**Hand-over note: adjustable pliers for a DIY chain**

The customer runs a chain of DIY stores and wants water pump pliers: one pair of jaws that adjusts to pipes, nuts and fittings. Buyers are householders and caretakers who do a little plumbing. Volume is 200,000 a year.

What they asked for:

- **Work:** steel pipe of 21.3, 26.7 and 33.4 mm outside diameter, and hexagons of 10 to 30 mm across flats.
- **Size:** at most 225 mm long with the jaws shut, and at most 220 g.
- **Tight places:** jaws no thicker than 8 mm, and the joint no thicker than 20 mm over everything.
- **Hand:** with any of that work in the jaws, the handles measure no more than 75 mm across their backs. The handles never close to less than 10 mm apart, so that no skin is pinched.
- **Adjusting:** no more than 15 N to free the setting. The setting must hold however far the handles are opened.
- **Strength:** a strong hand squeezes with 445 N (100 lbf). Nothing may slip or take a set, at any setting, with work in the jaws or empty.
- **Bite:** at least 2.5 times the hand's force at the jaw tips. Jaw teeth of 55 HRC or more, so that they stay sharp.
- **Grips:** kind to a bare palm, and they must not turn or pull off in wet or oily hands.
- **Care:** the tool goes back into the box wet. Rust must not jam the adjustment.
- **Standard:** ISO 8976.

The maker is an ordinary hand-tool factory. It has presses, machining, heat treatment, plastics moulding, hot and cold forming, welding and surface finishing. Outside suppliers offer castings, sintered and turned parts, wire goods, strip and standard fasteners.

# The design

## What 445 N does to the tool

I take the squeeze 120 mm from the pivot, toward the outer part of the hand.

- Moment at the pivot: 445 × 120 = 53.4 N·m.
- At the jaw tips, 41 mm from the pivot, the gain is 120/41 = 2.9.
- A small nut pushed to the heel sits about 20 mm from the pivot. The jaws then press with 53.4/0.020 = 2.7 kN, and the pivot carries up to 3.1 kN.

The last figure sizes the lock. The first sizes the handles.

## Keeping the handles in one hand

With a fixed pivot, a 33.4 mm pipe centred 27 mm out needs about 2 × asin(16.7/27) = 76° of opening. That spreads the handles by some 150 mm, so the pivot must move.

| Choice | Alternative | Why it loses | Chosen |
|---|---|---|---|
| Adjustment | Tongues in curved grooves | Changes setting when the handles swing wide, which the brief forbids | Toothed pin in a straight slot, released by a button |
| Joint | Two 5 mm halves side by side | 3.1 kN acting 5 mm off centre gives 15.5 N·m that pries the joint apart | One half passes through a window in the other |
| Return spring | Coil under the button | Three closed turns of 0.6 mm wire raise the button by 1.8 mm, from 3.5 to 5.3 mm above its boss | Leaf in a groove at the rear |
| Handles | Solid steel, 14 × 12 mm | 100 mm weighs about 130 g, so two exceed the whole mass limit | Slim steel tangs in plastic grips |

The slot has 14 positions at a 2 mm pitch, so the pivot travels 26 mm. The slot lies 13° off square to the jaws, so the slide alone parts their faces by 26 × cos 13° = 25 mm. For 33.4 mm pipe, a swing of about 10° does the rest.

## A lock that slides but never turns

The shank is 4 mm thick, with a panel 0.3 mm deep on each face, so 3.4 mm remains at the slot. The pin's teeth engage 3.2 mm of that. Two full teeth on each side overlap the slot's teeth by 1 mm, so the pressure is 3100/(4 × 1 × 3.2) = 240 MPa. Part teeth beside them help.

A stroke of 3.8 mm takes the teeth 0.6 mm clear of the shank. Two flats, 5.3 mm apart, then lie between tooth tips 5.5 mm apart. The pin can slide but can't turn, so its teeth stay lined up. The outer half swings on the pin, whatever the setting.

The pin's shoulder stops on a counterbore floor in the front cheek. The button stops on the floor of its recess. Together they hold the pin captive.

The leaf is 0.6 × 6 mm and bends over 37.7 mm, from the screw head's edge to the pin. Its rate is 3EI/L³ = 1.25 N/mm. A preset of 3.4 mm gives 4.3 N at rest, and the stroke raises this to 9 N.

## A stop that keeps the handles apart

Sliding the pivot also lowers one handle toward the other. At the widest setting, parallel jaws would leave only about 8 mm between the outer half's bare neck and the inner grip's mouth. So the shank's upper flank rises 4° toward the handle, and a round nose in the window meets it. At the widest setting this stops the jaws about 4° open and leaves about 11 mm there, and 13 mm between the two grips. The slot ends at that setting for the same reason: six settings more would bring neck and mouth within about 6 mm, even with the stop.

The price is that from the seventh setting on, the jaws can't quite become parallel. Large nuts are held by teeth and vees, not by flat faces.

## Tangs that fit the window

The window is 4.2 mm wide between cheeks of 2.9 mm. The inner half goes in tang first, so its tang is also 4 mm thick. A thicker tang would mean spreading the cheeks hot and closing them again.

- **Inner tang:** at the widest setting the load is 73 mm from the tang's root. 445 × 73/51 mm³ = 640 MPa.
- **Outer tang:** 6 mm thick, loaded 60 mm from its root. 445 × 60/66 mm³ = 405 MPa.

At 48 HRC the steel yields at about 1340 MPa. Notches raise the stress, so the throat has R2, the slot's end corners R0.5 and the inner tang's root R4. I estimate a peak near 1100 MPa at the slot with work in the jaws, still to be tested.

## Pieces and how 200,000 a year are made

| Piece | Material | Process | What it asks of the shape |
|---|---|---|---|
| Inner half | 42CrMo4, blackened | Drop forge; broach slot and jaw; harden; induction harden the jaw teeth; grind pads | Parting in the middle plane, 5° draft, teeth straight through |
| Outer half | 42CrMo4, blackened | Drop forge with the joint solid; drill, mill and broach the window; bore; broach jaw; harden; induction harden the jaw teeth; grind pads | Window open to both edges, with curves a 30 mm disc cutter can leave |
| Pivot pin | 16MnCr5, blackened | Cold head, broach teeth, case harden, grind | Diameters fall from the body to both ends; teeth run out at the rear |
| Button | C10C, nickel plated | Cold head, knurl | Plain disc and spigot |
| Leaf spring | Spring steel, blackened | Progressive die | Gentle bends of R4 |
| Two sleeves | PP | Injection mould on a side core | Tapered socket |
| Two cushions | TPE | Second shot over the sleeve | 1.5 mm layer ending at a step |

The spring screw is bought: ISO 7380 style, M2.5 × 4, with locking compound. The two grips differ because the tangs do.

## Closing the joint, then the grips

1. Pass the inner half, bare tang first, through the window.
2. Line up slot and bore, and push the pin in from the rear.
3. Stand the pin on an anvil and press the button into its stem.
4. Lay the leaf in its groove and screw down its tail.
5. Prime and glue each finished grip, and push it on warm until three barbs on the tang catch.
6. Oil the joint, and check the lock at every tooth.

## Check against the brief

- **Pipes and hexagons:** met: the slide parts the jaws by up to 25 mm, and part of the 36° swing does the rest. The vees seat pipe up to 36 mm, but that size spreads the handles to about 82 mm.
- **Length, jaws shut:** met, 215 mm of the 225 allowed.
- **Mass:** met, about 192 g calculated, against 220 g.
- **Jaws and joint:** met, 7 mm over the pads (limit 8); 17 mm over the joint, about 17.5 with the button pressed (limit 20).
- **Across the handles:** met when the nearest setting is used: about 65 mm with 33.4 mm pipe, and about 70 mm at most, with a 30 mm hexagon held on its flats; 75 mm is allowed.
- **Gap between handles:** above 10 mm as drawn, but not yet shown under load: about 13 mm between the two grips and about 11 mm between the outer half's bare neck and the inner grip's mouth; I estimate 10.5 mm there with play and load. Play and bending must be worked out, and the stop must act earlier if they take more than 1 mm. Ahead of that mouth the bare steel still closes up toward the nose, where the halves meet, and can pinch a fingertip. Please say whether the 10 mm counts there too; if it does, that gap needs a guard.
- **Thumb force:** met, 9 N at full stroke, which leaves 6 N of the 15 N for friction.
- **Setting holds when opened:** met; the teeth stay engaged through the whole swing.
- **445 N with work in the jaws:** to be tested; the calculated stresses are below yield.
- **445 N empty:** missed. The nose presses on the narrow rail above the slot, and I expect tooth roots there to yield locally. The handles' set should be under 0.01 mm. The rail must be taller and the nose higher, by an amount to be worked out and tested; it costs some mass.
- **Force at the tips:** met at the smallest setting, 2.9 times with the squeeze 120 mm from the pivot. Not yet sure at the widest. Take a hand centred where the two grips face each other, from about 58 to 156 mm out: (58 + 156)/2 = 107 mm, and 107/41 = 2.6 times. This sets the inner handle's length: 12 mm less would give 101/41 = 2.46 times. A trial must show where hands settle: nearer than 2.5 × 41 = 103 mm, the bite falls short, and the handles must grow into the 10 mm of length still free.
- **Jaw teeth of 55 HRC:** to be tested. Each half is first hardened to 48 HRC throughout, to keep handles and slot tough, which leaves the teeth 7 HRC short. So the teeth alone are hardened again, by induction. With 0.38% carbon, the least in 42CrMo4, they quench to about 20 + 60 × √0.38 = 57 HRC. Only a light temper may follow, and a trial must show 55 HRC after it.
- **Grips:** to be tested, for comfort and for hold in wet or oily hands.
- **Rust:** to be tested; the steel is blackened and the joint oiled, not sealed.
- **ISO 8976:** to be tested.

Other trade-offs remain. The lock's teeth have no lead-in, so the jaw may need a slight shift to drop in. The screw head stands 0.7 mm proud of the box. The pressed button sinks 0.3 mm below its boss. In a dry joint the pin's snap may pull on the button almost as hard as its press fit holds, which needs a test; if the button creeps, its spigot must be longer or tighter.

The model that follows doesn't yet have the taller rail and higher nose. Please hold its release for them: you asked that nothing take a set, even with the jaws empty.

design.py (build123d, millimetres) builds the pieces and their assembly, and ends with product, the parts list, where each made piece names the folder of its shop programs. Its other words: bodies: what moves as one, the first standing still; joins: how the copies of a body hold; joints: a tree, each at 0 in the pose drawn; after: joints that move first; holds_by: the pair that keeps a setting, or hand, or load; lifted: off the floor for this move; flexible: thin and springy; stops: copies that meet at the end of a range; couples: gears, screws, belts and cables; followers: pushed along until they touch; order: each copy with the way it comes from, and how far; show: about six seconds of the product at work; limbs: a latch, tab or flap that bends as part of its piece; yearly: how many are made in a year; spec: the ratings, loads, sizes and flows of such a product; turn: leaves its place by turning.

FILE: design.py
from functools import cache
from math import asin, cos, degrees, pi, radians, sin, sqrt, tan

from build123d import *


# The pivot is the origin, z = 0 is the parting plane of forgings and grips, and the handles run along +x.
JAW_ANGLE, SLOT_ANGLE = 52, -25  # the jaws' frame and the slot's frame, turned about the pivot


def turned(angle, corners):
    """Corners (x, y, ...) turned about the pivot."""
    c, s = cos(radians(angle)), sin(radians(angle))
    return [(x * c - y * s, x * s + y * c, *rest) for x, y, *rest in corners]


# Forgings
DRAFT, POCKET_DRAFT, EDGE_R = 5, 10, 1
SHANK_T, JAW_T, PAD_T, BOX_T, OUTER_TANG_T = 4, 5, 7, 10, 6
PAD_SLOPE = 35
RAMP, RAMP_R = (-17, -13.5), 2  # from the lower jaw up to the box, in the jaws' frame
NECK_RAMP, NECK_R = 12, 15  # from the box down to the tang
BOSS_D, BOSS_TOP, BOSS_SLOPE = 16.5, 7.5, 12
REAR_BOSS_TOP = 6
NECK_PANEL, NECK_PANEL_DEPTH = [(14, 1, 2), (38.5, 3, 2.5), (38.5, 8.3, 2.5), (11, 8.3, 1.2)], 0.8
SHANK_PANEL, SHANK_PANEL_W, SHANK_PANEL_R, SHANK_PANEL_DEPTH = (-7, 49), 15.5, 3, 0.3

# Outlines at the parting: x, y and corner radius. The inner tang is no thicker than its shank, so it threads through the window
TANG_DRAFT = 0.55  # on both faces
INNER_TANG = ((68, -21, 4), (154, -20.6, 40), (174.5, -22.8, 1.5), (174.5, -27.7, 1.5), (60, -30.6, 40))
OUTER_TANG = ((57, 3.8, 15), (151, 9.5, 1.5), (151, 14.2, 1.5), (50, 12.5, 30))
BARBS, BARB_L, BARB_H, BARB_T, BARB_FOOT = (16, 36, 56), 4, 0.8, 2, 1.5  # on each tang's back, from its end
STOP_FLANK = ((17, 9, 40), (67.5, 12.7, 1.5))  # in the slot's frame: it rises toward the handle, and keeps the grips 10 apart at every setting
INNER_OUTLINE = (
    *turned(JAW_ANGLE, [(-12.6, 9.3, 2), (-18, 7.5, 5), (-42.5, 7.5, 1.4), (-42.5, 10.3, 2), (-36.5, 16.5, 15), (-16.5, 23, 38), (5, 17.5, 17)]),
    *turned(SLOT_ANGLE, [(4, 9.8, 40), *STOP_FLANK]), *INNER_TANG, (41, -30.3, 24))
OUTER_OUTLINE = (
    *turned(JAW_ANGLE, [(-13, 7, 3), (-18.5, 10.6, 2), (-42.5, 10.6, 1.4), (-42.5, 8, 2), (-36.5, 2, 15), (-24, -3.3, 40), (-10, -5.5, 25)]),
    (9, -4.5, 25), (24, -1.6, 40), (44, 0.6, 15), *OUTER_TANG, (40, 11, 30), (-8.5, 11, 11))

# Jaws, in their own frame
TIP, BITE, JAW_END, TIP_GAP = -41, 8.7, -17, 0.04
FINE_PITCH, FINE_DEPTH, HEEL_RELIEF = 1, 0.4, 0.4  # the relief is in degrees, and lets the tips meet first
THROAT, THROAT_R = -12.1, 2  # the broach runs out into the shank's flank in this radius
COARSE_TEETH, COARSE_GULLET = 5, (0.1, 1.3)  # the gullet's foot, in shares of one step's run and rise
UPPER_VEE, LOWER_VEE = (-34, -26.5, -20, 3), (-23, -30, -34.5, -2.3)  # toothed flank's start, bottom, plain flank's end, depth
UPPER_PAD = [(-43, 7, 0), (-18, 7, 0), (-18, 13.5, 2.5), (-25.5, 17.7, 3), (-43, 9.8, 0)]
LOWER_PAD = [(-43, 11, 0), (-43, 7.7, 0), (-31, 1.3, 4), (-18.5, 3.7, 2.5), (-18.5, 11, 0)]

# Slot and window
PITCH, STEPS = 2, 13
TRAVEL = PITCH * STEPS  # it ends while the outer half's bare neck is still over 10 from the inner grip
SLOT_TIPS, SLOT_ROOTS, TOOTH_LAND, SLOT_CORNER_R = 5.5, 8, 0.2, 0.5
WINDOW_T, WINDOW_R, SWING = SHANK_T + 0.2, 0.5, 36
WINDOW = (-13.2, -3.7)  # its broached end, in the jaws' frame: the wall ends the opening
DISC_D, DISC_BACK = 30, (5, 14.5)  # a disc cutter mills the rest, from this centre round the head
NOSE, NOSE_R, NOSE_ARC = (23.8, 4.1), 4, (226, 281)  # and round a nose, which ends the closing on the stop flank
WIDEST_SHUT = 4  # degrees of swing that just clear the nose at the widest setting

# Pivot pin and button. The pin's stem never leaves the front cheek, nor its body the rear one
BORE_D, STEM_BORE_D, PIN_PLAY, LEAD_IN = 9, 5, 0.1, 0.3
PIN_D, STEM_D, FLATS, PIN_TIPS = BORE_D - PIN_PLAY, STEM_BORE_D - PIN_PLAY, SLOT_TIPS - 0.2, SLOT_ROOTS - 0.5
PIN_END, TEETH_TOP, SHOULDER = -4.3, 1.5, 3.3
PIP_D, PIP_H = 4, 0.8  # the leaf presses on this dome, in the pin's axis
BUTTON_D, BUTTON_UNDER, BUTTON_T, BUTTON_DOME, BUTTON_R = 13, 8.7, 2, 0.3, 0.5
SPIGOT_HOLE_D, SPIGOT_FIT, SPIGOT_L = 3, 0.08, 3.5  # the button's knurled spigot is pressed into the stem
RECESS_D, STROKE = BUTTON_D + 0.5, 3.8

# Leaf spring, its groove and its screw
LEAF_ANGLE, LEAF_L, LEAF_TIP, LEAF_W, LEAF_T = 8.5, 40, 2, 6, 0.6
LEAF_SEAT, GROOVE_W = -3.7, LEAF_W + 0.4
LEAF_ROOT, LEAF_KNEE, LEAF_ARCH, LEAF_R = 36, 28, 0.5, 4  # its two bends
LEAF_FREE = 7  # degrees by which the toe is bent further than it sits: 4.3 N on the pin, 9 N when pressed
LEAF_TAIL, TOE_SLOPE = LEAF_L + LEAF_W / 2, (LEAF_SEAT - LEAF_ARCH - PIN_END + PIP_H) / LEAF_KNEE
LEAF_LINE = [(LEAF_TAIL, LEAF_SEAT), (LEAF_ROOT, LEAF_SEAT), (LEAF_KNEE, LEAF_SEAT - LEAF_ARCH), (-LEAF_TIP, PIN_END - PIP_H - LEAF_TIP * TOE_SLOPE)]
SCREW_D, SCREW_PITCH, SCREW_L, HEAD_D, HEAD_H, KEY = 2.5, 0.45, 4, 4.7, 1.4, 1.5  # ISO 7380 M2.5 x 4, with locking compound
SCREW_HOLE_D, SCREW_TAP, SCREW_DRILL = 2.7, 4.5, 5.5

# Grips: a hard sleeve under a soft cushion. From mouth to butt: the inner edge (x, y, thickness),
# then the round back with its thumb guard (x, y), then the width of the band that the cushion leaves bare
OUTER_GRIP = (((58, 1.3, 11.5), (80, 3.7, 12), (108, 5.4, 12), (135, 5, 11.5), (154, 5.5, 11)),
              ((49.3, 15.8), (52, 19.5), (56, 20.6), (60.5, 18.2), (66.5, 17), (78, 17.5), (103, 19), (135, 17.5), (157.5, 17)), 4.2)
INNER_GRIP = (((69, -18.5, 11.5), (92, -19.4, 12), (140, -18.5, 12), (160, -19.4, 11.5), (179, -21.6, 11)),
              ((59, -33), (62, -36.6), (66.5, -38), (71.5, -35.5), (77, -33.8), (88, -33.4), (110, -32.7), (147, -31.2), (179.5, -33)), 3.4)
GRIP_DRAFT, EDGE_SHARE, BACK_SHARE = 2, 0.18, 0.4  # the section's corner radii are shares of its thickness
MOUTH_R, BUTT_R, SECTIONS = 0.8, 4, 28
RIM, RIM_R = 2.7, 1.5
DENTS, DENT_R, DENT_DEPTH, DENT_BOW, DENT_ARC = (19.5, 40, 60.5), 5, 0.45, 7, 150  # grooves round the back, from the butt
CUSHION_T, BOND = 1.5, 0.15  # adhesive fills this gap all round the tang, and takes up the forging's scatter
NOTCH_PLAY = 0.5  # each barb catches in a notch of the sleeve, which the cushion fills under a dent
INNER_HANDLE, OUTER_HANDLE = (INNER_OUTLINE, INNER_TANG, INNER_GRIP, SHANK_T), (OUTER_OUTLINE, OUTER_TANG, OUTER_GRIP, BOX_T)

FAR = 150  # a cut that runs right through
JAW, SLOT, LEAF = (Rot(0, 0, a) for a in (JAW_ANGLE, SLOT_ANGLE, LEAF_ANGLE))
JAW_SIDE = Plane.XZ.rotated((0, 0, JAW_ANGLE))


def outline(corners, gap=0):
    """A face from corners (x, y) or (x, y, radius), grown by the gap."""
    with BuildSketch() as sketch:
        with BuildLine():
            FilletPolyline([c[:2] for c in corners], radius=[(*c, 0)[2] for c in corners], close=True)
        make_face()
        if gap:
            offset(amount=gap, kind=Kind.INTERSECTION)
    return sketch.face()


def drafted(face, height, angle, neutral=0):
    with BuildPart() as prism:
        extrude(face, height, dir=(0, 0, 1))
        draft(prism.faces().sort_by(Axis.Z)[1:-1], Plane.XY.offset(neutral), angle)
    return prism.part


def mouth(grip):
    """The upright plane along a grip: its origin lies in the mouth, and its x runs square to it."""
    a, b = Vector(grip[0][0][:2]), Vector(grip[1][0])
    along = (b - a).cross(Vector(0, 0, 1 if b.Y > a.Y else -1)).normalized()
    return Plane((a + b) / 2, x_dir=along, z_dir=along.cross(Vector(0, 0, 1)))


@cache
def blank(corners, grip, thickness, gap=0):
    """One die's side of a bare forging, grown by the gap: drafted, stepped down to tang and jaw, its rim rounded."""
    top, boxed = thickness / 2 + gap, thickness > SHANK_T
    root = (OUTER_TANG_T if boxed else SHANK_T) / 2 + gap
    tang = [(FAR, root - FAR * tan(radians(TANG_DRAFT))), (0, root, NECK_R)]
    with BuildPart() as side:
        add(drafted(outline(corners, gap), top, DRAFT))
        with BuildSketch(mouth(grip)):
            add(outline([(-FAR, -1), (FAR, -1), *tang, *[(-NECK_RAMP, top, NECK_R)] * boxed, (-FAR, top)]))
        extrude(amount=FAR, both=True, mode=Mode.INTERSECT)
        if boxed:
            with BuildSketch(JAW_SIDE):
                add(outline([(-FAR, -1), (FAR, -1), (FAR, top), (RAMP[1], top, RAMP_R), (RAMP[0], JAW_T / 2, RAMP_R), (-FAR, JAW_T / 2)]))
            extrude(amount=FAR, both=True, mode=Mode.INTERSECT)
        rims = [e for f in side.faces() if f.normal_at().Z > 0.5 for e in f.edges()]
        fillet([e for e in rims if rims.count(e) == 1], EDGE_R)
    return side.part


def along_tang(tang, corners):
    """An outline at each barb, from corners (toward the head, out from the tang's back)."""
    end = Vector(tang[-2][:2])
    along = (Vector(tang[-1][:2]) - end).normalized()
    out = along.cross(Vector(0, 0, 1 if end.Y > 0 else -1))
    return [outline([tuple(end + along * (at + u) + out * v)[:2] for u, v in corners]) for at in BARBS]


def barbs(tang):
    """Ramped toward the tang's end and square toward the head; they press into the soft cushion."""
    corners = [(-BARB_L, -BARB_FOOT), (0, -BARB_FOOT), (0, BARB_H), (-BARB_L / 4, BARB_H), (-BARB_L, -0.2)]
    return [drafted(face, BARB_T / 2, DRAFT) for face in along_tang(tang, corners)]


def pad(corners, jaw, stock):
    """The raised pad of a jaw, sloping out from its ground face as far as the jaw's outline."""
    return drafted(JAW * outline(corners), PAD_T / 2 + stock, PAD_SLOPE, PAD_T / 2) & drafted(outline(jaw), BOX_T / 2, DRAFT)


def boss(top):
    with BuildPart() as cone:
        with BuildSketch(Plane.XY.offset(BOX_T / 2 - EDGE_R)):
            Circle(BOSS_D / 2 + EDGE_R * tan(radians(BOSS_SLOPE)))
        extrude(amount=top - BOX_T / 2 + EDGE_R, taper=BOSS_SLOPE)
        fillet(cone.edges().group_by(Axis.Z)[-1], EDGE_R)
    return cone.part


def jaw_teeth(vee):
    """What the broach takes from a jaw: fine teeth that mesh, a vee with one toothed flank, and the tip's face."""
    start, bottom, end, depth = vee
    side = 1 if depth > 0 else -1
    line, root, back = BITE + side * TIP_GAP / 2, BITE + side * (TIP_GAP + FINE_DEPTH) / 2, BITE - 30 * side
    run, rise = (bottom - start) / COARSE_TEETH, depth / COARSE_TEETH
    fine = [(TIP + k * FINE_PITCH / 2, line + (-1) ** k * FINE_DEPTH / 2) for k in range(int(2 * (JAW_END - TIP) / FINE_PITCH))]
    coarse = [(start + (k + u) * run, root + (k + v) * rise) for k in range(COARSE_TEETH) for u, v in ((0, 0), COARSE_GULLET)]
    face = sorted([p for p in fine if not min(start, end) <= p[0] <= max(start, end)] + coarse + [(end, root)])
    relieved = [(x, y + side * (x - TIP) * tan(radians(HEEL_RELIEF))) for x, y in [*face, (THROAT, root)]]
    return [*relieved[:-1], (*relieved[-1], THROAT_R), (THROAT, back), (TIP - 3, back), (TIP - 3, BITE + 7 * side), (TIP, BITE + 7 * side)]


def rack(first, last, narrow, wide, land):
    """One row of teeth between two widths; land is the flat at the narrow one."""
    return [(k * PITCH / 2 + side * (TOOTH_LAND if k % 2 else land) / 2, (wide if k % 2 else narrow) / 2)
            for k in range(2 * first - 1, 2 * last + 2) for side in (-1, 1)]


def pin_teeth():
    return rack(-2, 2, FLATS, PIN_TIPS, 2 * TOOTH_LAND)


def slot():
    row = rack(-1, STEPS + 1, SLOT_TIPS, SLOT_ROOTS, TOOTH_LAND)[1:-1]
    with BuildSketch() as sketch:
        with BuildLine():
            Polyline(row)
            mirror(about=Plane.XZ)
            for (x, y), end in ((row[0], -BORE_D / 2), (row[-1], TRAVEL + BORE_D / 2)):
                ThreePointArc((x, y), (end, 0), (x, -y))
        make_face()
        fillet([v for end in sketch.edges().filter_by(GeomType.CIRCLE) for v in end.vertices()], SLOT_CORNER_R)
    return SLOT * sketch.face()


def shank_panels():
    """The room that the dies sink into both faces of the shank."""
    with BuildPart() as panels:
        with BuildSketch(SLOT * Pos(sum(SHANK_PANEL) / 2, 0, SHANK_T / 2 - SHANK_PANEL_DEPTH)):
            RectangleRounded(SHANK_PANEL[1] - SHANK_PANEL[0], SHANK_PANEL_W, SHANK_PANEL_R)
        extrude(amount=SHANK_T / 2, taper=-POCKET_DRAFT)
        mirror(about=Plane.XY)
    return panels.part


def inner_forging(stock=0):
    with BuildPart() as forging:
        add(blank(INNER_OUTLINE, INNER_GRIP, SHANK_T))
        add(pad(UPPER_PAD, INNER_OUTLINE, stock))
        add(barbs(INNER_TANG))
        mirror(about=Plane.XY)
        add(shank_panels(), mode=Mode.SUBTRACT)
    return forging.part


def outer_forging(stock=0):
    with BuildPart() as forging:
        add(blank(OUTER_OUTLINE, OUTER_GRIP, BOX_T))
        add(pad(LOWER_PAD, OUTER_OUTLINE, stock))
        add(barbs(OUTER_TANG))
        add(boss(REAR_BOSS_TOP))
        mirror(about=Plane.XY)
        add(boss(BOSS_TOP))
        with BuildSketch(Plane.XY.offset(BOX_T / 2)):
            add(outline(NECK_PANEL))
        extrude(amount=-NECK_PANEL_DEPTH, taper=PAD_SLOPE, mode=Mode.SUBTRACT)
        with BuildSketch(LEAF * Pos(LEAF_L / 2, 0, LEAF_SEAT) * Rot(180, 0, 0)):  # the leaf's groove
            SlotCenterToCenter(LEAF_L, GROOVE_W)
        extrude(amount=BOX_T / 2, taper=-POCKET_DRAFT, mode=Mode.SUBTRACT)
    return forging.part


def make_inner_half():
    with BuildPart() as half:
        add(inner_forging())
        with BuildSketch():
            add(slot())
            add(JAW * outline(jaw_teeth(UPPER_VEE)))
        extrude(amount=FAR, both=True, mode=Mode.SUBTRACT)
    return half.part


def disc_paths():
    """Where the disc cutter's centre runs: round the head as far as the window's wall, and round the nose."""
    reach = DISC_BACK[1]
    head = CenterArc((0, 0), reach, 90, JAW_ANGLE - degrees(asin((WINDOW[0] + DISC_D / 2) / reach)), mode=Mode.PRIVATE)
    return head, CenterArc(NOSE, NOSE_R + DISC_D / 2, NOSE_ARC[0], NOSE_ARC[1] - NOSE_ARC[0], mode=Mode.PRIVATE)


def make_outer_half():
    head, nose = disc_paths()
    with BuildPart() as half:
        add(outer_forging())
        with BuildSketch():
            add(JAW * outline(jaw_teeth(LOWER_VEE)))
            Circle(STEM_BORE_D / 2)
        extrude(amount=FAR, both=True, mode=Mode.SUBTRACT)
        with BuildSketch():  # the window between the cheeks
            SlotArc(nose, DISC_D)
            with Locations(DISC_BACK, head @ 1):
                Circle(DISC_D / 2)
        extrude(amount=WINDOW_T / 2, both=True, mode=Mode.SUBTRACT)
        with BuildSketch(JAW_SIDE), Locations((sum(WINDOW) / 2, 0)):
            RectangleRounded(WINDOW[1] - WINDOW[0], WINDOW_T, WINDOW_R)
        extrude(amount=FAR, both=True, mode=Mode.SUBTRACT)
        with BuildSketch(Plane.XY.offset(SHOULDER)):  # the pin's bore, whose floor stops the pin
            Circle(BORE_D / 2)
        extrude(amount=-FAR, mode=Mode.SUBTRACT)
        with BuildSketch(Plane.XY.offset(BUTTON_UNDER - STROKE)):  # the button's recess, whose floor ends the stroke
            Circle(RECESS_D / 2)
        extrude(amount=FAR, mode=Mode.SUBTRACT)
        with Locations(LEAF * Pos(LEAF_L, 0, LEAF_SEAT) * Rot(180, 0, 0)):
            Hole(SCREW_D / 2, SCREW_TAP)
            Hole((SCREW_D - SCREW_PITCH) / 2, SCREW_DRILL)
    return half.part


def pin_profile(stock=0):
    """From the rear: pip, body, shoulder with its lead-in, and the stem with a hole for the button."""
    body, stem, hole, floor = PIN_D / 2 + stock, STEM_D / 2 + stock, SPIGOT_HOLE_D / 2, BUTTON_UNDER - SPIGOT_L - LEAD_IN
    crown, foot = (0, PIN_END - PIP_H), (PIP_D / 2, PIN_END)
    with BuildSketch() as profile:
        with BuildLine():
            TangentArc(crown, foot, tangent=(1, 0))
            Polyline(foot, (body, PIN_END), (body, SHOULDER), (stem, SHOULDER), (stem, BUTTON_UNDER), (hole, BUTTON_UNDER), (hole, floor), (0, floor), crown)
        make_face()
        chamfer(profile.vertices().group_by(Axis.X)[-1], LEAD_IN + stock)
    return profile.face()


def make_pivot_pin():
    row = pin_teeth()
    with BuildPart() as pin:
        revolve(Plane.XZ * pin_profile())
        with BuildSketch():  # locking teeth, which run out at the rear
            add(outline(row + [(x, -y) for x, y in row[::-1]]))
        extrude(amount=FAR, both=True, mode=Mode.INTERSECT)
        with BuildSketch(Plane.XY.offset(TEETH_TOP)):  # guide flats
            Circle(PIN_D)
            Rectangle(FAR, FLATS, mode=Mode.SUBTRACT)
        extrude(amount=FAR, mode=Mode.SUBTRACT)
    return pin.part


def button_profile():
    rim, crown = (BUTTON_D / 2, BUTTON_UNDER + BUTTON_T), (0, BUTTON_UNDER + BUTTON_T + BUTTON_DOME)
    spigot, tip = (SPIGOT_HOLE_D + SPIGOT_FIT) / 2, BUTTON_UNDER - SPIGOT_L
    with BuildSketch() as profile:
        with BuildLine():
            Polyline(crown, (0, tip), (spigot - LEAD_IN / 2, tip), (spigot, tip + LEAD_IN), (spigot, BUTTON_UNDER), (BUTTON_D / 2, BUTTON_UNDER), rim)
            TangentArc(crown, rim, tangent=(1, 0))
        make_face()
        fillet(profile.vertices().group_by(Axis.X)[-1], BUTTON_R)
    return profile.face()


def make_button():
    with BuildPart() as button:
        revolve(Plane.XZ * button_profile())
    return button.part


def make_leaf_spring():
    with BuildPart() as leaf:
        with BuildSketch(Plane.XZ):
            with BuildLine():
                FilletPolyline([(x, z - LEAF_T / 2) for x, z in LEAF_LINE], radius=LEAF_R + LEAF_T / 2)
            trace(line_width=LEAF_T)
        extrude(amount=LEAF_W, both=True)
        with BuildSketch():
            with Locations(((LEAF_TAIL - LEAF_TIP) / 2, 0)):
                SlotOverall(LEAF_TAIL + LEAF_TIP, LEAF_W)
            with Locations((LEAF_L, 0)):
                Circle(SCREW_HOLE_D / 2, mode=Mode.SUBTRACT)
        extrude(amount=-FAR, mode=Mode.INTERSECT)
    return leaf.part


def make_spring_screw():
    crown, rim = (HEAD_D / 4, HEAD_H), (HEAD_D / 2, HEAD_H / 7)
    with BuildPart() as screw:
        with BuildSketch(Plane.XZ):
            with BuildLine():
                Polyline(crown, (0, HEAD_H), (0, -SCREW_L), (SCREW_D / 2, -SCREW_L), (SCREW_D / 2, 0), (HEAD_D / 2, 0), rim)
                RadiusArc(crown, rim, SCREW_D)
            make_face()
        revolve()
        with BuildSketch(Plane.XY.offset(HEAD_H)):
            RegularPolygon(KEY / 2, 6, major_radius=False)
        extrude(amount=-0.7 * HEAD_H, mode=Mode.SUBTRACT)
    return screw.part


def curve(points):
    return Edge.make_spline([Vector(p) for p in points])


def grip_section(a, b, thickness):
    """From the inner edge a to the round back b."""
    width, lean = (b - a).length, thickness / 2 * tan(radians(GRIP_DRAFT))
    top = [(lean, thickness / 2, EDGE_SHARE * thickness), (width - lean, thickness / 2, BACK_SHARE * thickness)]
    corners = [(0, 0), *[(x, -y, r) for x, y, r in top], (width, 0), *top[::-1]]
    return Plane(a, x_dir=b - a, z_dir=(b - a).cross(Vector(0, 0, 1))) * outline(corners)


def flowing(edge, back, under=0):
    """A loft between a grip's two curves, rounded at both ends; a core lies `under` beneath the back and both faces."""
    sections = []
    for k in range(SECTIONS + 1):
        at = (1 - cos(pi * k / SECTIONS)) / 2
        (x, y, thickness), b = edge @ at, back @ at
        ends = ((MOUTH_R, at * edge.length), (BUTT_R, (1 - at) * edge.length))
        inset = 0 if under else sum(r - sqrt(r * r - max(0.97 * r - d, 0) ** 2) for r, d in ends)
        across = (b - (x, y)).normalized()
        sections.append(grip_section(across * inset + (x, y), b - across * (inset + under / abs(across.Y)), thickness - 2 * (inset + under)))
    return Solid.make_loft([s.outer_wire() for s in sections])

@cache
def grip_body(grip):
    """The outside of a whole grip, with three dents round its back."""
    edge, back = curve(grip[0]), curve(grip[1])
    side = 1 if (back @ 0).Y > (edge @ 0).Y else -1
    with BuildPart() as body:
        add(flowing(edge, back))
        for at in (1 - dent / back.length for dent in DENTS):
            axis = Axis(back @ at - (0, side * (DENT_BOW + DENT_DEPTH)), back % at)
            with BuildSketch(Pos(back @ at + (0, side * (DENT_R - DENT_DEPTH))), mode=Mode.PRIVATE) as dent:
                Circle(DENT_R)
            revolve(dent.sketch.rotate(axis, -DENT_ARC / 2), axis, DENT_ARC, mode=Mode.SUBTRACT)
    return body.part

@cache
def cushion_room(grip, tang):
    """All that the second shot may fill: a zone short of the sleeve's band and rims, less its notched core, which has no guard."""
    edge, back, band = grip
    front, rear = ((Vector(back[k]) - edge[k][:2]).normalized() for k in (0, -1))
    first, last = (front * band + (RIM, 0)) / abs(front.Y) + edge[0][:2], rear * band + edge[-1][:2] - (RIM, 0)
    corners = [(first + front * 25, 0), (first, RIM_R), *[(rear * band + p[:2], FAR) for p in edge[1:-1]], (last, RIM_R), (last + rear * 25, 0)]
    notch = [(-BARB_L - NOTCH_PLAY, -BARB_FOOT), (NOTCH_PLAY, -BARB_FOOT), (NOTCH_PLAY, BOX_T), (-BARB_L - NOTCH_PLAY, BOX_T)]
    with BuildPart() as notches:
        add([drafted(face, BOX_T, -GRIP_DRAFT) for face in along_tang(tang, notch)])
        mirror(about=Plane.XY)
    with BuildPart() as room:
        add(drafted(outline([(p.X, p.Y, r) for p, r in corners]), BOX_T, -GRIP_DRAFT))
        mirror(about=Plane.XY)
        add(flowing(curve(edge), curve(back[:1] + back[4:]), CUSHION_T) - notches.part, mode=Mode.SUBTRACT)
    return room.part


def socket(corners, grip, thickness):
    """The tang's room in a grip, without the barbs."""
    with BuildPart() as room:
        add(blank(corners, grip, thickness, BOND))
        mirror(about=Plane.XY)
    return room.part


def shot(corners, tang, grip, thickness, mode):
    """The sleeve is a grip less the cushion's room; the cushion is what lies in that room."""
    with BuildPart() as moulding:
        add(grip_body(grip))
        add(cushion_room(grip, tang), mode=mode)
        add(socket(corners, grip, thickness), mode=Mode.SUBTRACT)
    return moulding.part


def make_inner_sleeve():
    return shot(*INNER_HANDLE, Mode.SUBTRACT)


def make_outer_sleeve():
    return shot(*OUTER_HANDLE, Mode.SUBTRACT)


def make_inner_cushion():
    return shot(*INNER_HANDLE, Mode.INTERSECT)


def make_outer_cushion():
    return shot(*OUTER_HANDLE, Mode.INTERSECT)


PIVOT = [0, 0, REAR_BOSS_TOP]

if __name__ == "__main__":
    lying = Location(PIVOT)
    assembly = Compound(children=[
        lying * make_inner_half(),  # Inner half-1
        lying * make_outer_half(),  # Outer half-1
        lying * SLOT * make_pivot_pin(),  # Pivot pin-1
        lying * make_button(),  # Button-1
        lying * LEAF * make_leaf_spring(),  # Leaf spring-1
        lying * LEAF * Pos(LEAF_L, 0, LEAF_SEAT - LEAF_T) * Rot(180, 0, 0) * make_spring_screw(),  # Spring screw-1
        lying * make_inner_sleeve(),  # Inner sleeve-1
        lying * make_inner_cushion(),  # Inner cushion-1
        lying * make_outer_sleeve(),  # Outer sleeve-1
        lying * make_outer_cushion(),  # Outer cushion-1
    ])

SQUEEZE = 445  # newtons, the rated grip of one hand

product = {
    "name": "Push-button water pump pliers, 215 mm",
    "yearly": 200000,
    "pieces": {
        "Inner half": {"folder": "inner_half", "material": "alloy steel 42CrMo4", "finish": "blackened steel"},
        "Outer half": {"folder": "outer_half", "material": "alloy steel 42CrMo4", "finish": "blackened steel"},
        "Pivot pin": {"folder": "pivot_pin", "material": "case-hardening steel 16MnCr5", "finish": "blackened steel"},
        "Button": {"folder": "button", "material": "cold-heading steel C10C", "finish": "nickel"},
        "Leaf spring": {"folder": "leaf_spring", "material": "spring steel", "finish": "blackened steel", "flexible": True},
        "Spring screw": {"bought": "ISO7380 M2.5x4", "finish": "blackened steel"},
        "Inner sleeve": {"folder": "inner_sleeve", "material": "PP", "finish": "#262828 plastic"},
        "Inner cushion": {"folder": "inner_cushion", "material": "TPE", "finish": "#c62637 plastic"},
        "Outer sleeve": {"folder": "outer_sleeve", "material": "PP", "finish": "#262828 plastic"},
        "Outer cushion": {"folder": "outer_cushion", "material": "TPE", "finish": "#c62637 plastic"}},
    "bodies": {
        "inner": ["Inner half-1", "Inner sleeve-1", "Inner cushion-1"],
        "pin": ["Pivot pin-1", "Button-1"],
        "outer": ["Outer half-1", "Leaf spring-1", "Spring screw-1", "Outer sleeve-1", "Outer cushion-1"]},
    # A grip is primed for PP, glued, and pushed warm on the degreased tang until the barbs snap into its notches; the screw's glue is locking compound
    "joins": [["Inner sleeve-1", "Inner half-1", "glue"], ["Inner sleeve-1", "Inner half-1", "snap"], ["Inner cushion-1", "Inner sleeve-1", "overmould"],
              ["Outer sleeve-1", "Outer half-1", "glue"], ["Outer sleeve-1", "Outer half-1", "snap"], ["Outer cushion-1", "Outer sleeve-1", "overmould"],
              ["Button-1", "Pivot pin-1", "press"], ["Spring screw-1", "Outer half-1", "glue"]],
    # Only the jaw's slide waits for the button and a little swing, and is held by the pin's teeth; it swings at any time, worked by the hand
    "joints": [
        {"name": "jaw", "type": "turn-slide", "on": "inner", "moves": "outer", "at": PIVOT, "axis": turned(SLOT_ANGLE, [(1, 0, 0)])[0], "about": [0, 0, 1],
         "range": {"slide": [0, TRAVEL], "turn": [0, SWING]}, "after": {"pin.slide": STROKE, "jaw.turn": WIDEST_SHUT}, "holds_by": ["Pivot pin-1", "Inner half-1"]},
        {"name": "pin", "type": "turn-slide", "on": "outer", "moves": "pin", "at": PIVOT, "axis": [0, 0, -1],
         "range": {"slide": [0, STROKE], "turn": [0, SWING]}, "lifted": True, "holds_by": ["leaf", "Pivot pin-1"]}],
    # No gear: teeth or flats always key the pin to the slot, so it stays with the inner half while the cheeks swing on it
    "couples": [{"follows": "pin.turn", "drive": "jaw.turn", "ratio": 1, "between": ["Pivot pin-1", "Inner half-1"]}],
    # The tips meet at 0 in the smallest setting; in the others the nose meets the stop flank, at -1 in the second and 0.4 degrees more at each step
    "stops": [*[{"joint": "jaw.turn", "at": at, "between": ["Outer half-1", "Inner half-1"]} for at in (0, SWING)],
              *[{"joint": "jaw.slide", "at": at, "between": ["Pivot pin-1", "Inner half-1"]} for at in (0, TRAVEL)],
              {"joint": "pin.slide", "at": 0, "between": ["Pivot pin-1", "Outer half-1"]},
              {"joint": "pin.slide", "at": STROKE, "between": ["Button-1", "Outer half-1"]}],
    # The leaf bends along its whole free length, not at a hinge
    "limbs": [{"name": "leaf", "of": "Leaf spring-1", "box": [[-LEAF_TIP - 1, -LEAF_W, -BOX_T], [LEAF_ROOT, LEAF_W, 0]],
               "at": [LEAF_ROOT, 0, LEAF_SEAT - LEAF_T / 2], "axis": [0, -1, 0], "range": [0, 6.6]}],
    "followers": [{"joint": "leaf", "between": ["leaf", "Pivot pin-1"], "toward": -1}],
    "order": [
        {"put": ["Outer half-1"]},
        {"put": ["Inner half-1"], "turn": {"at": PIVOT, "axis": [0, 0, 1], "angle": -24}, "path": [[-25, 32, 0], [-133, 75.5, 0]]},
        {"put": ["Pivot pin-1"], "from": [0, 0, -1], "travel": 20},
        {"put": ["Button-1"], "from": [0, 0, 1], "travel": 15},  # pressed home, with the pin on an anvil
        {"put": ["Leaf spring-1"], "from": [0, 0, -1], "travel": 10},
        {"put": ["Spring screw-1"], "from": [0, 0, -1], "travel": 10},
        # The cushions are not put on, but moulded over their sleeves and into the notches
        {"group": "inner grip", "steps": [{"put": ["Inner sleeve-1"]}, {"put": ["Inner cushion-1"], "from": [0, -1, 0], "travel": 20}]},
        {"put": ["@inner grip"], "from": [1, 0.017, 0], "travel": 125},
        {"group": "outer grip", "steps": [{"put": ["Outer sleeve-1"]}, {"put": ["Outer cushion-1"], "from": [0, 1, 0], "travel": 20}]},
        {"put": ["@outer grip"], "from": [1, 0.035, 0], "travel": 110}],
    "show": [{"move": {"jaw.turn": 22}, "seconds": 0.8}, {"move": {"jaw.turn": 0}, "seconds": 0.7}, {"move": {"jaw.turn": WIDEST_SHUT}, "seconds": 0.3},
             {"move": {"pin.slide": STROKE}, "seconds": 0.4}, {"move": {"jaw.slide": TRAVEL}, "seconds": 1}, {"move": {"pin.slide": 0}, "seconds": 0.3},
             {"move": {"jaw.turn": 22}, "seconds": 0.6}, {"move": {"jaw.turn": WIDEST_SHUT}, "seconds": 0.6},
             {"move": {"pin.slide": STROKE}, "seconds": 0.3}, {"move": {"jaw.slide": 0}, "seconds": 0.8}, {"move": {"pin.slide": 0}, "seconds": 0.3},
             {"move": {"jaw.turn": 0}, "seconds": 0.3}],
    "spec": {"size": [215, None, None],
             "loads": [{"on": "Outer cushion-1", "newtons": SQUEEZE, "way": [0, -1, 0], "at": [120, 18, REAR_BOSS_TOP]},
                       {"on": "Inner cushion-1", "newtons": SQUEEZE, "way": [0, 1, 0], "at": [120, -32, REAR_BOSS_TOP]}]},
}
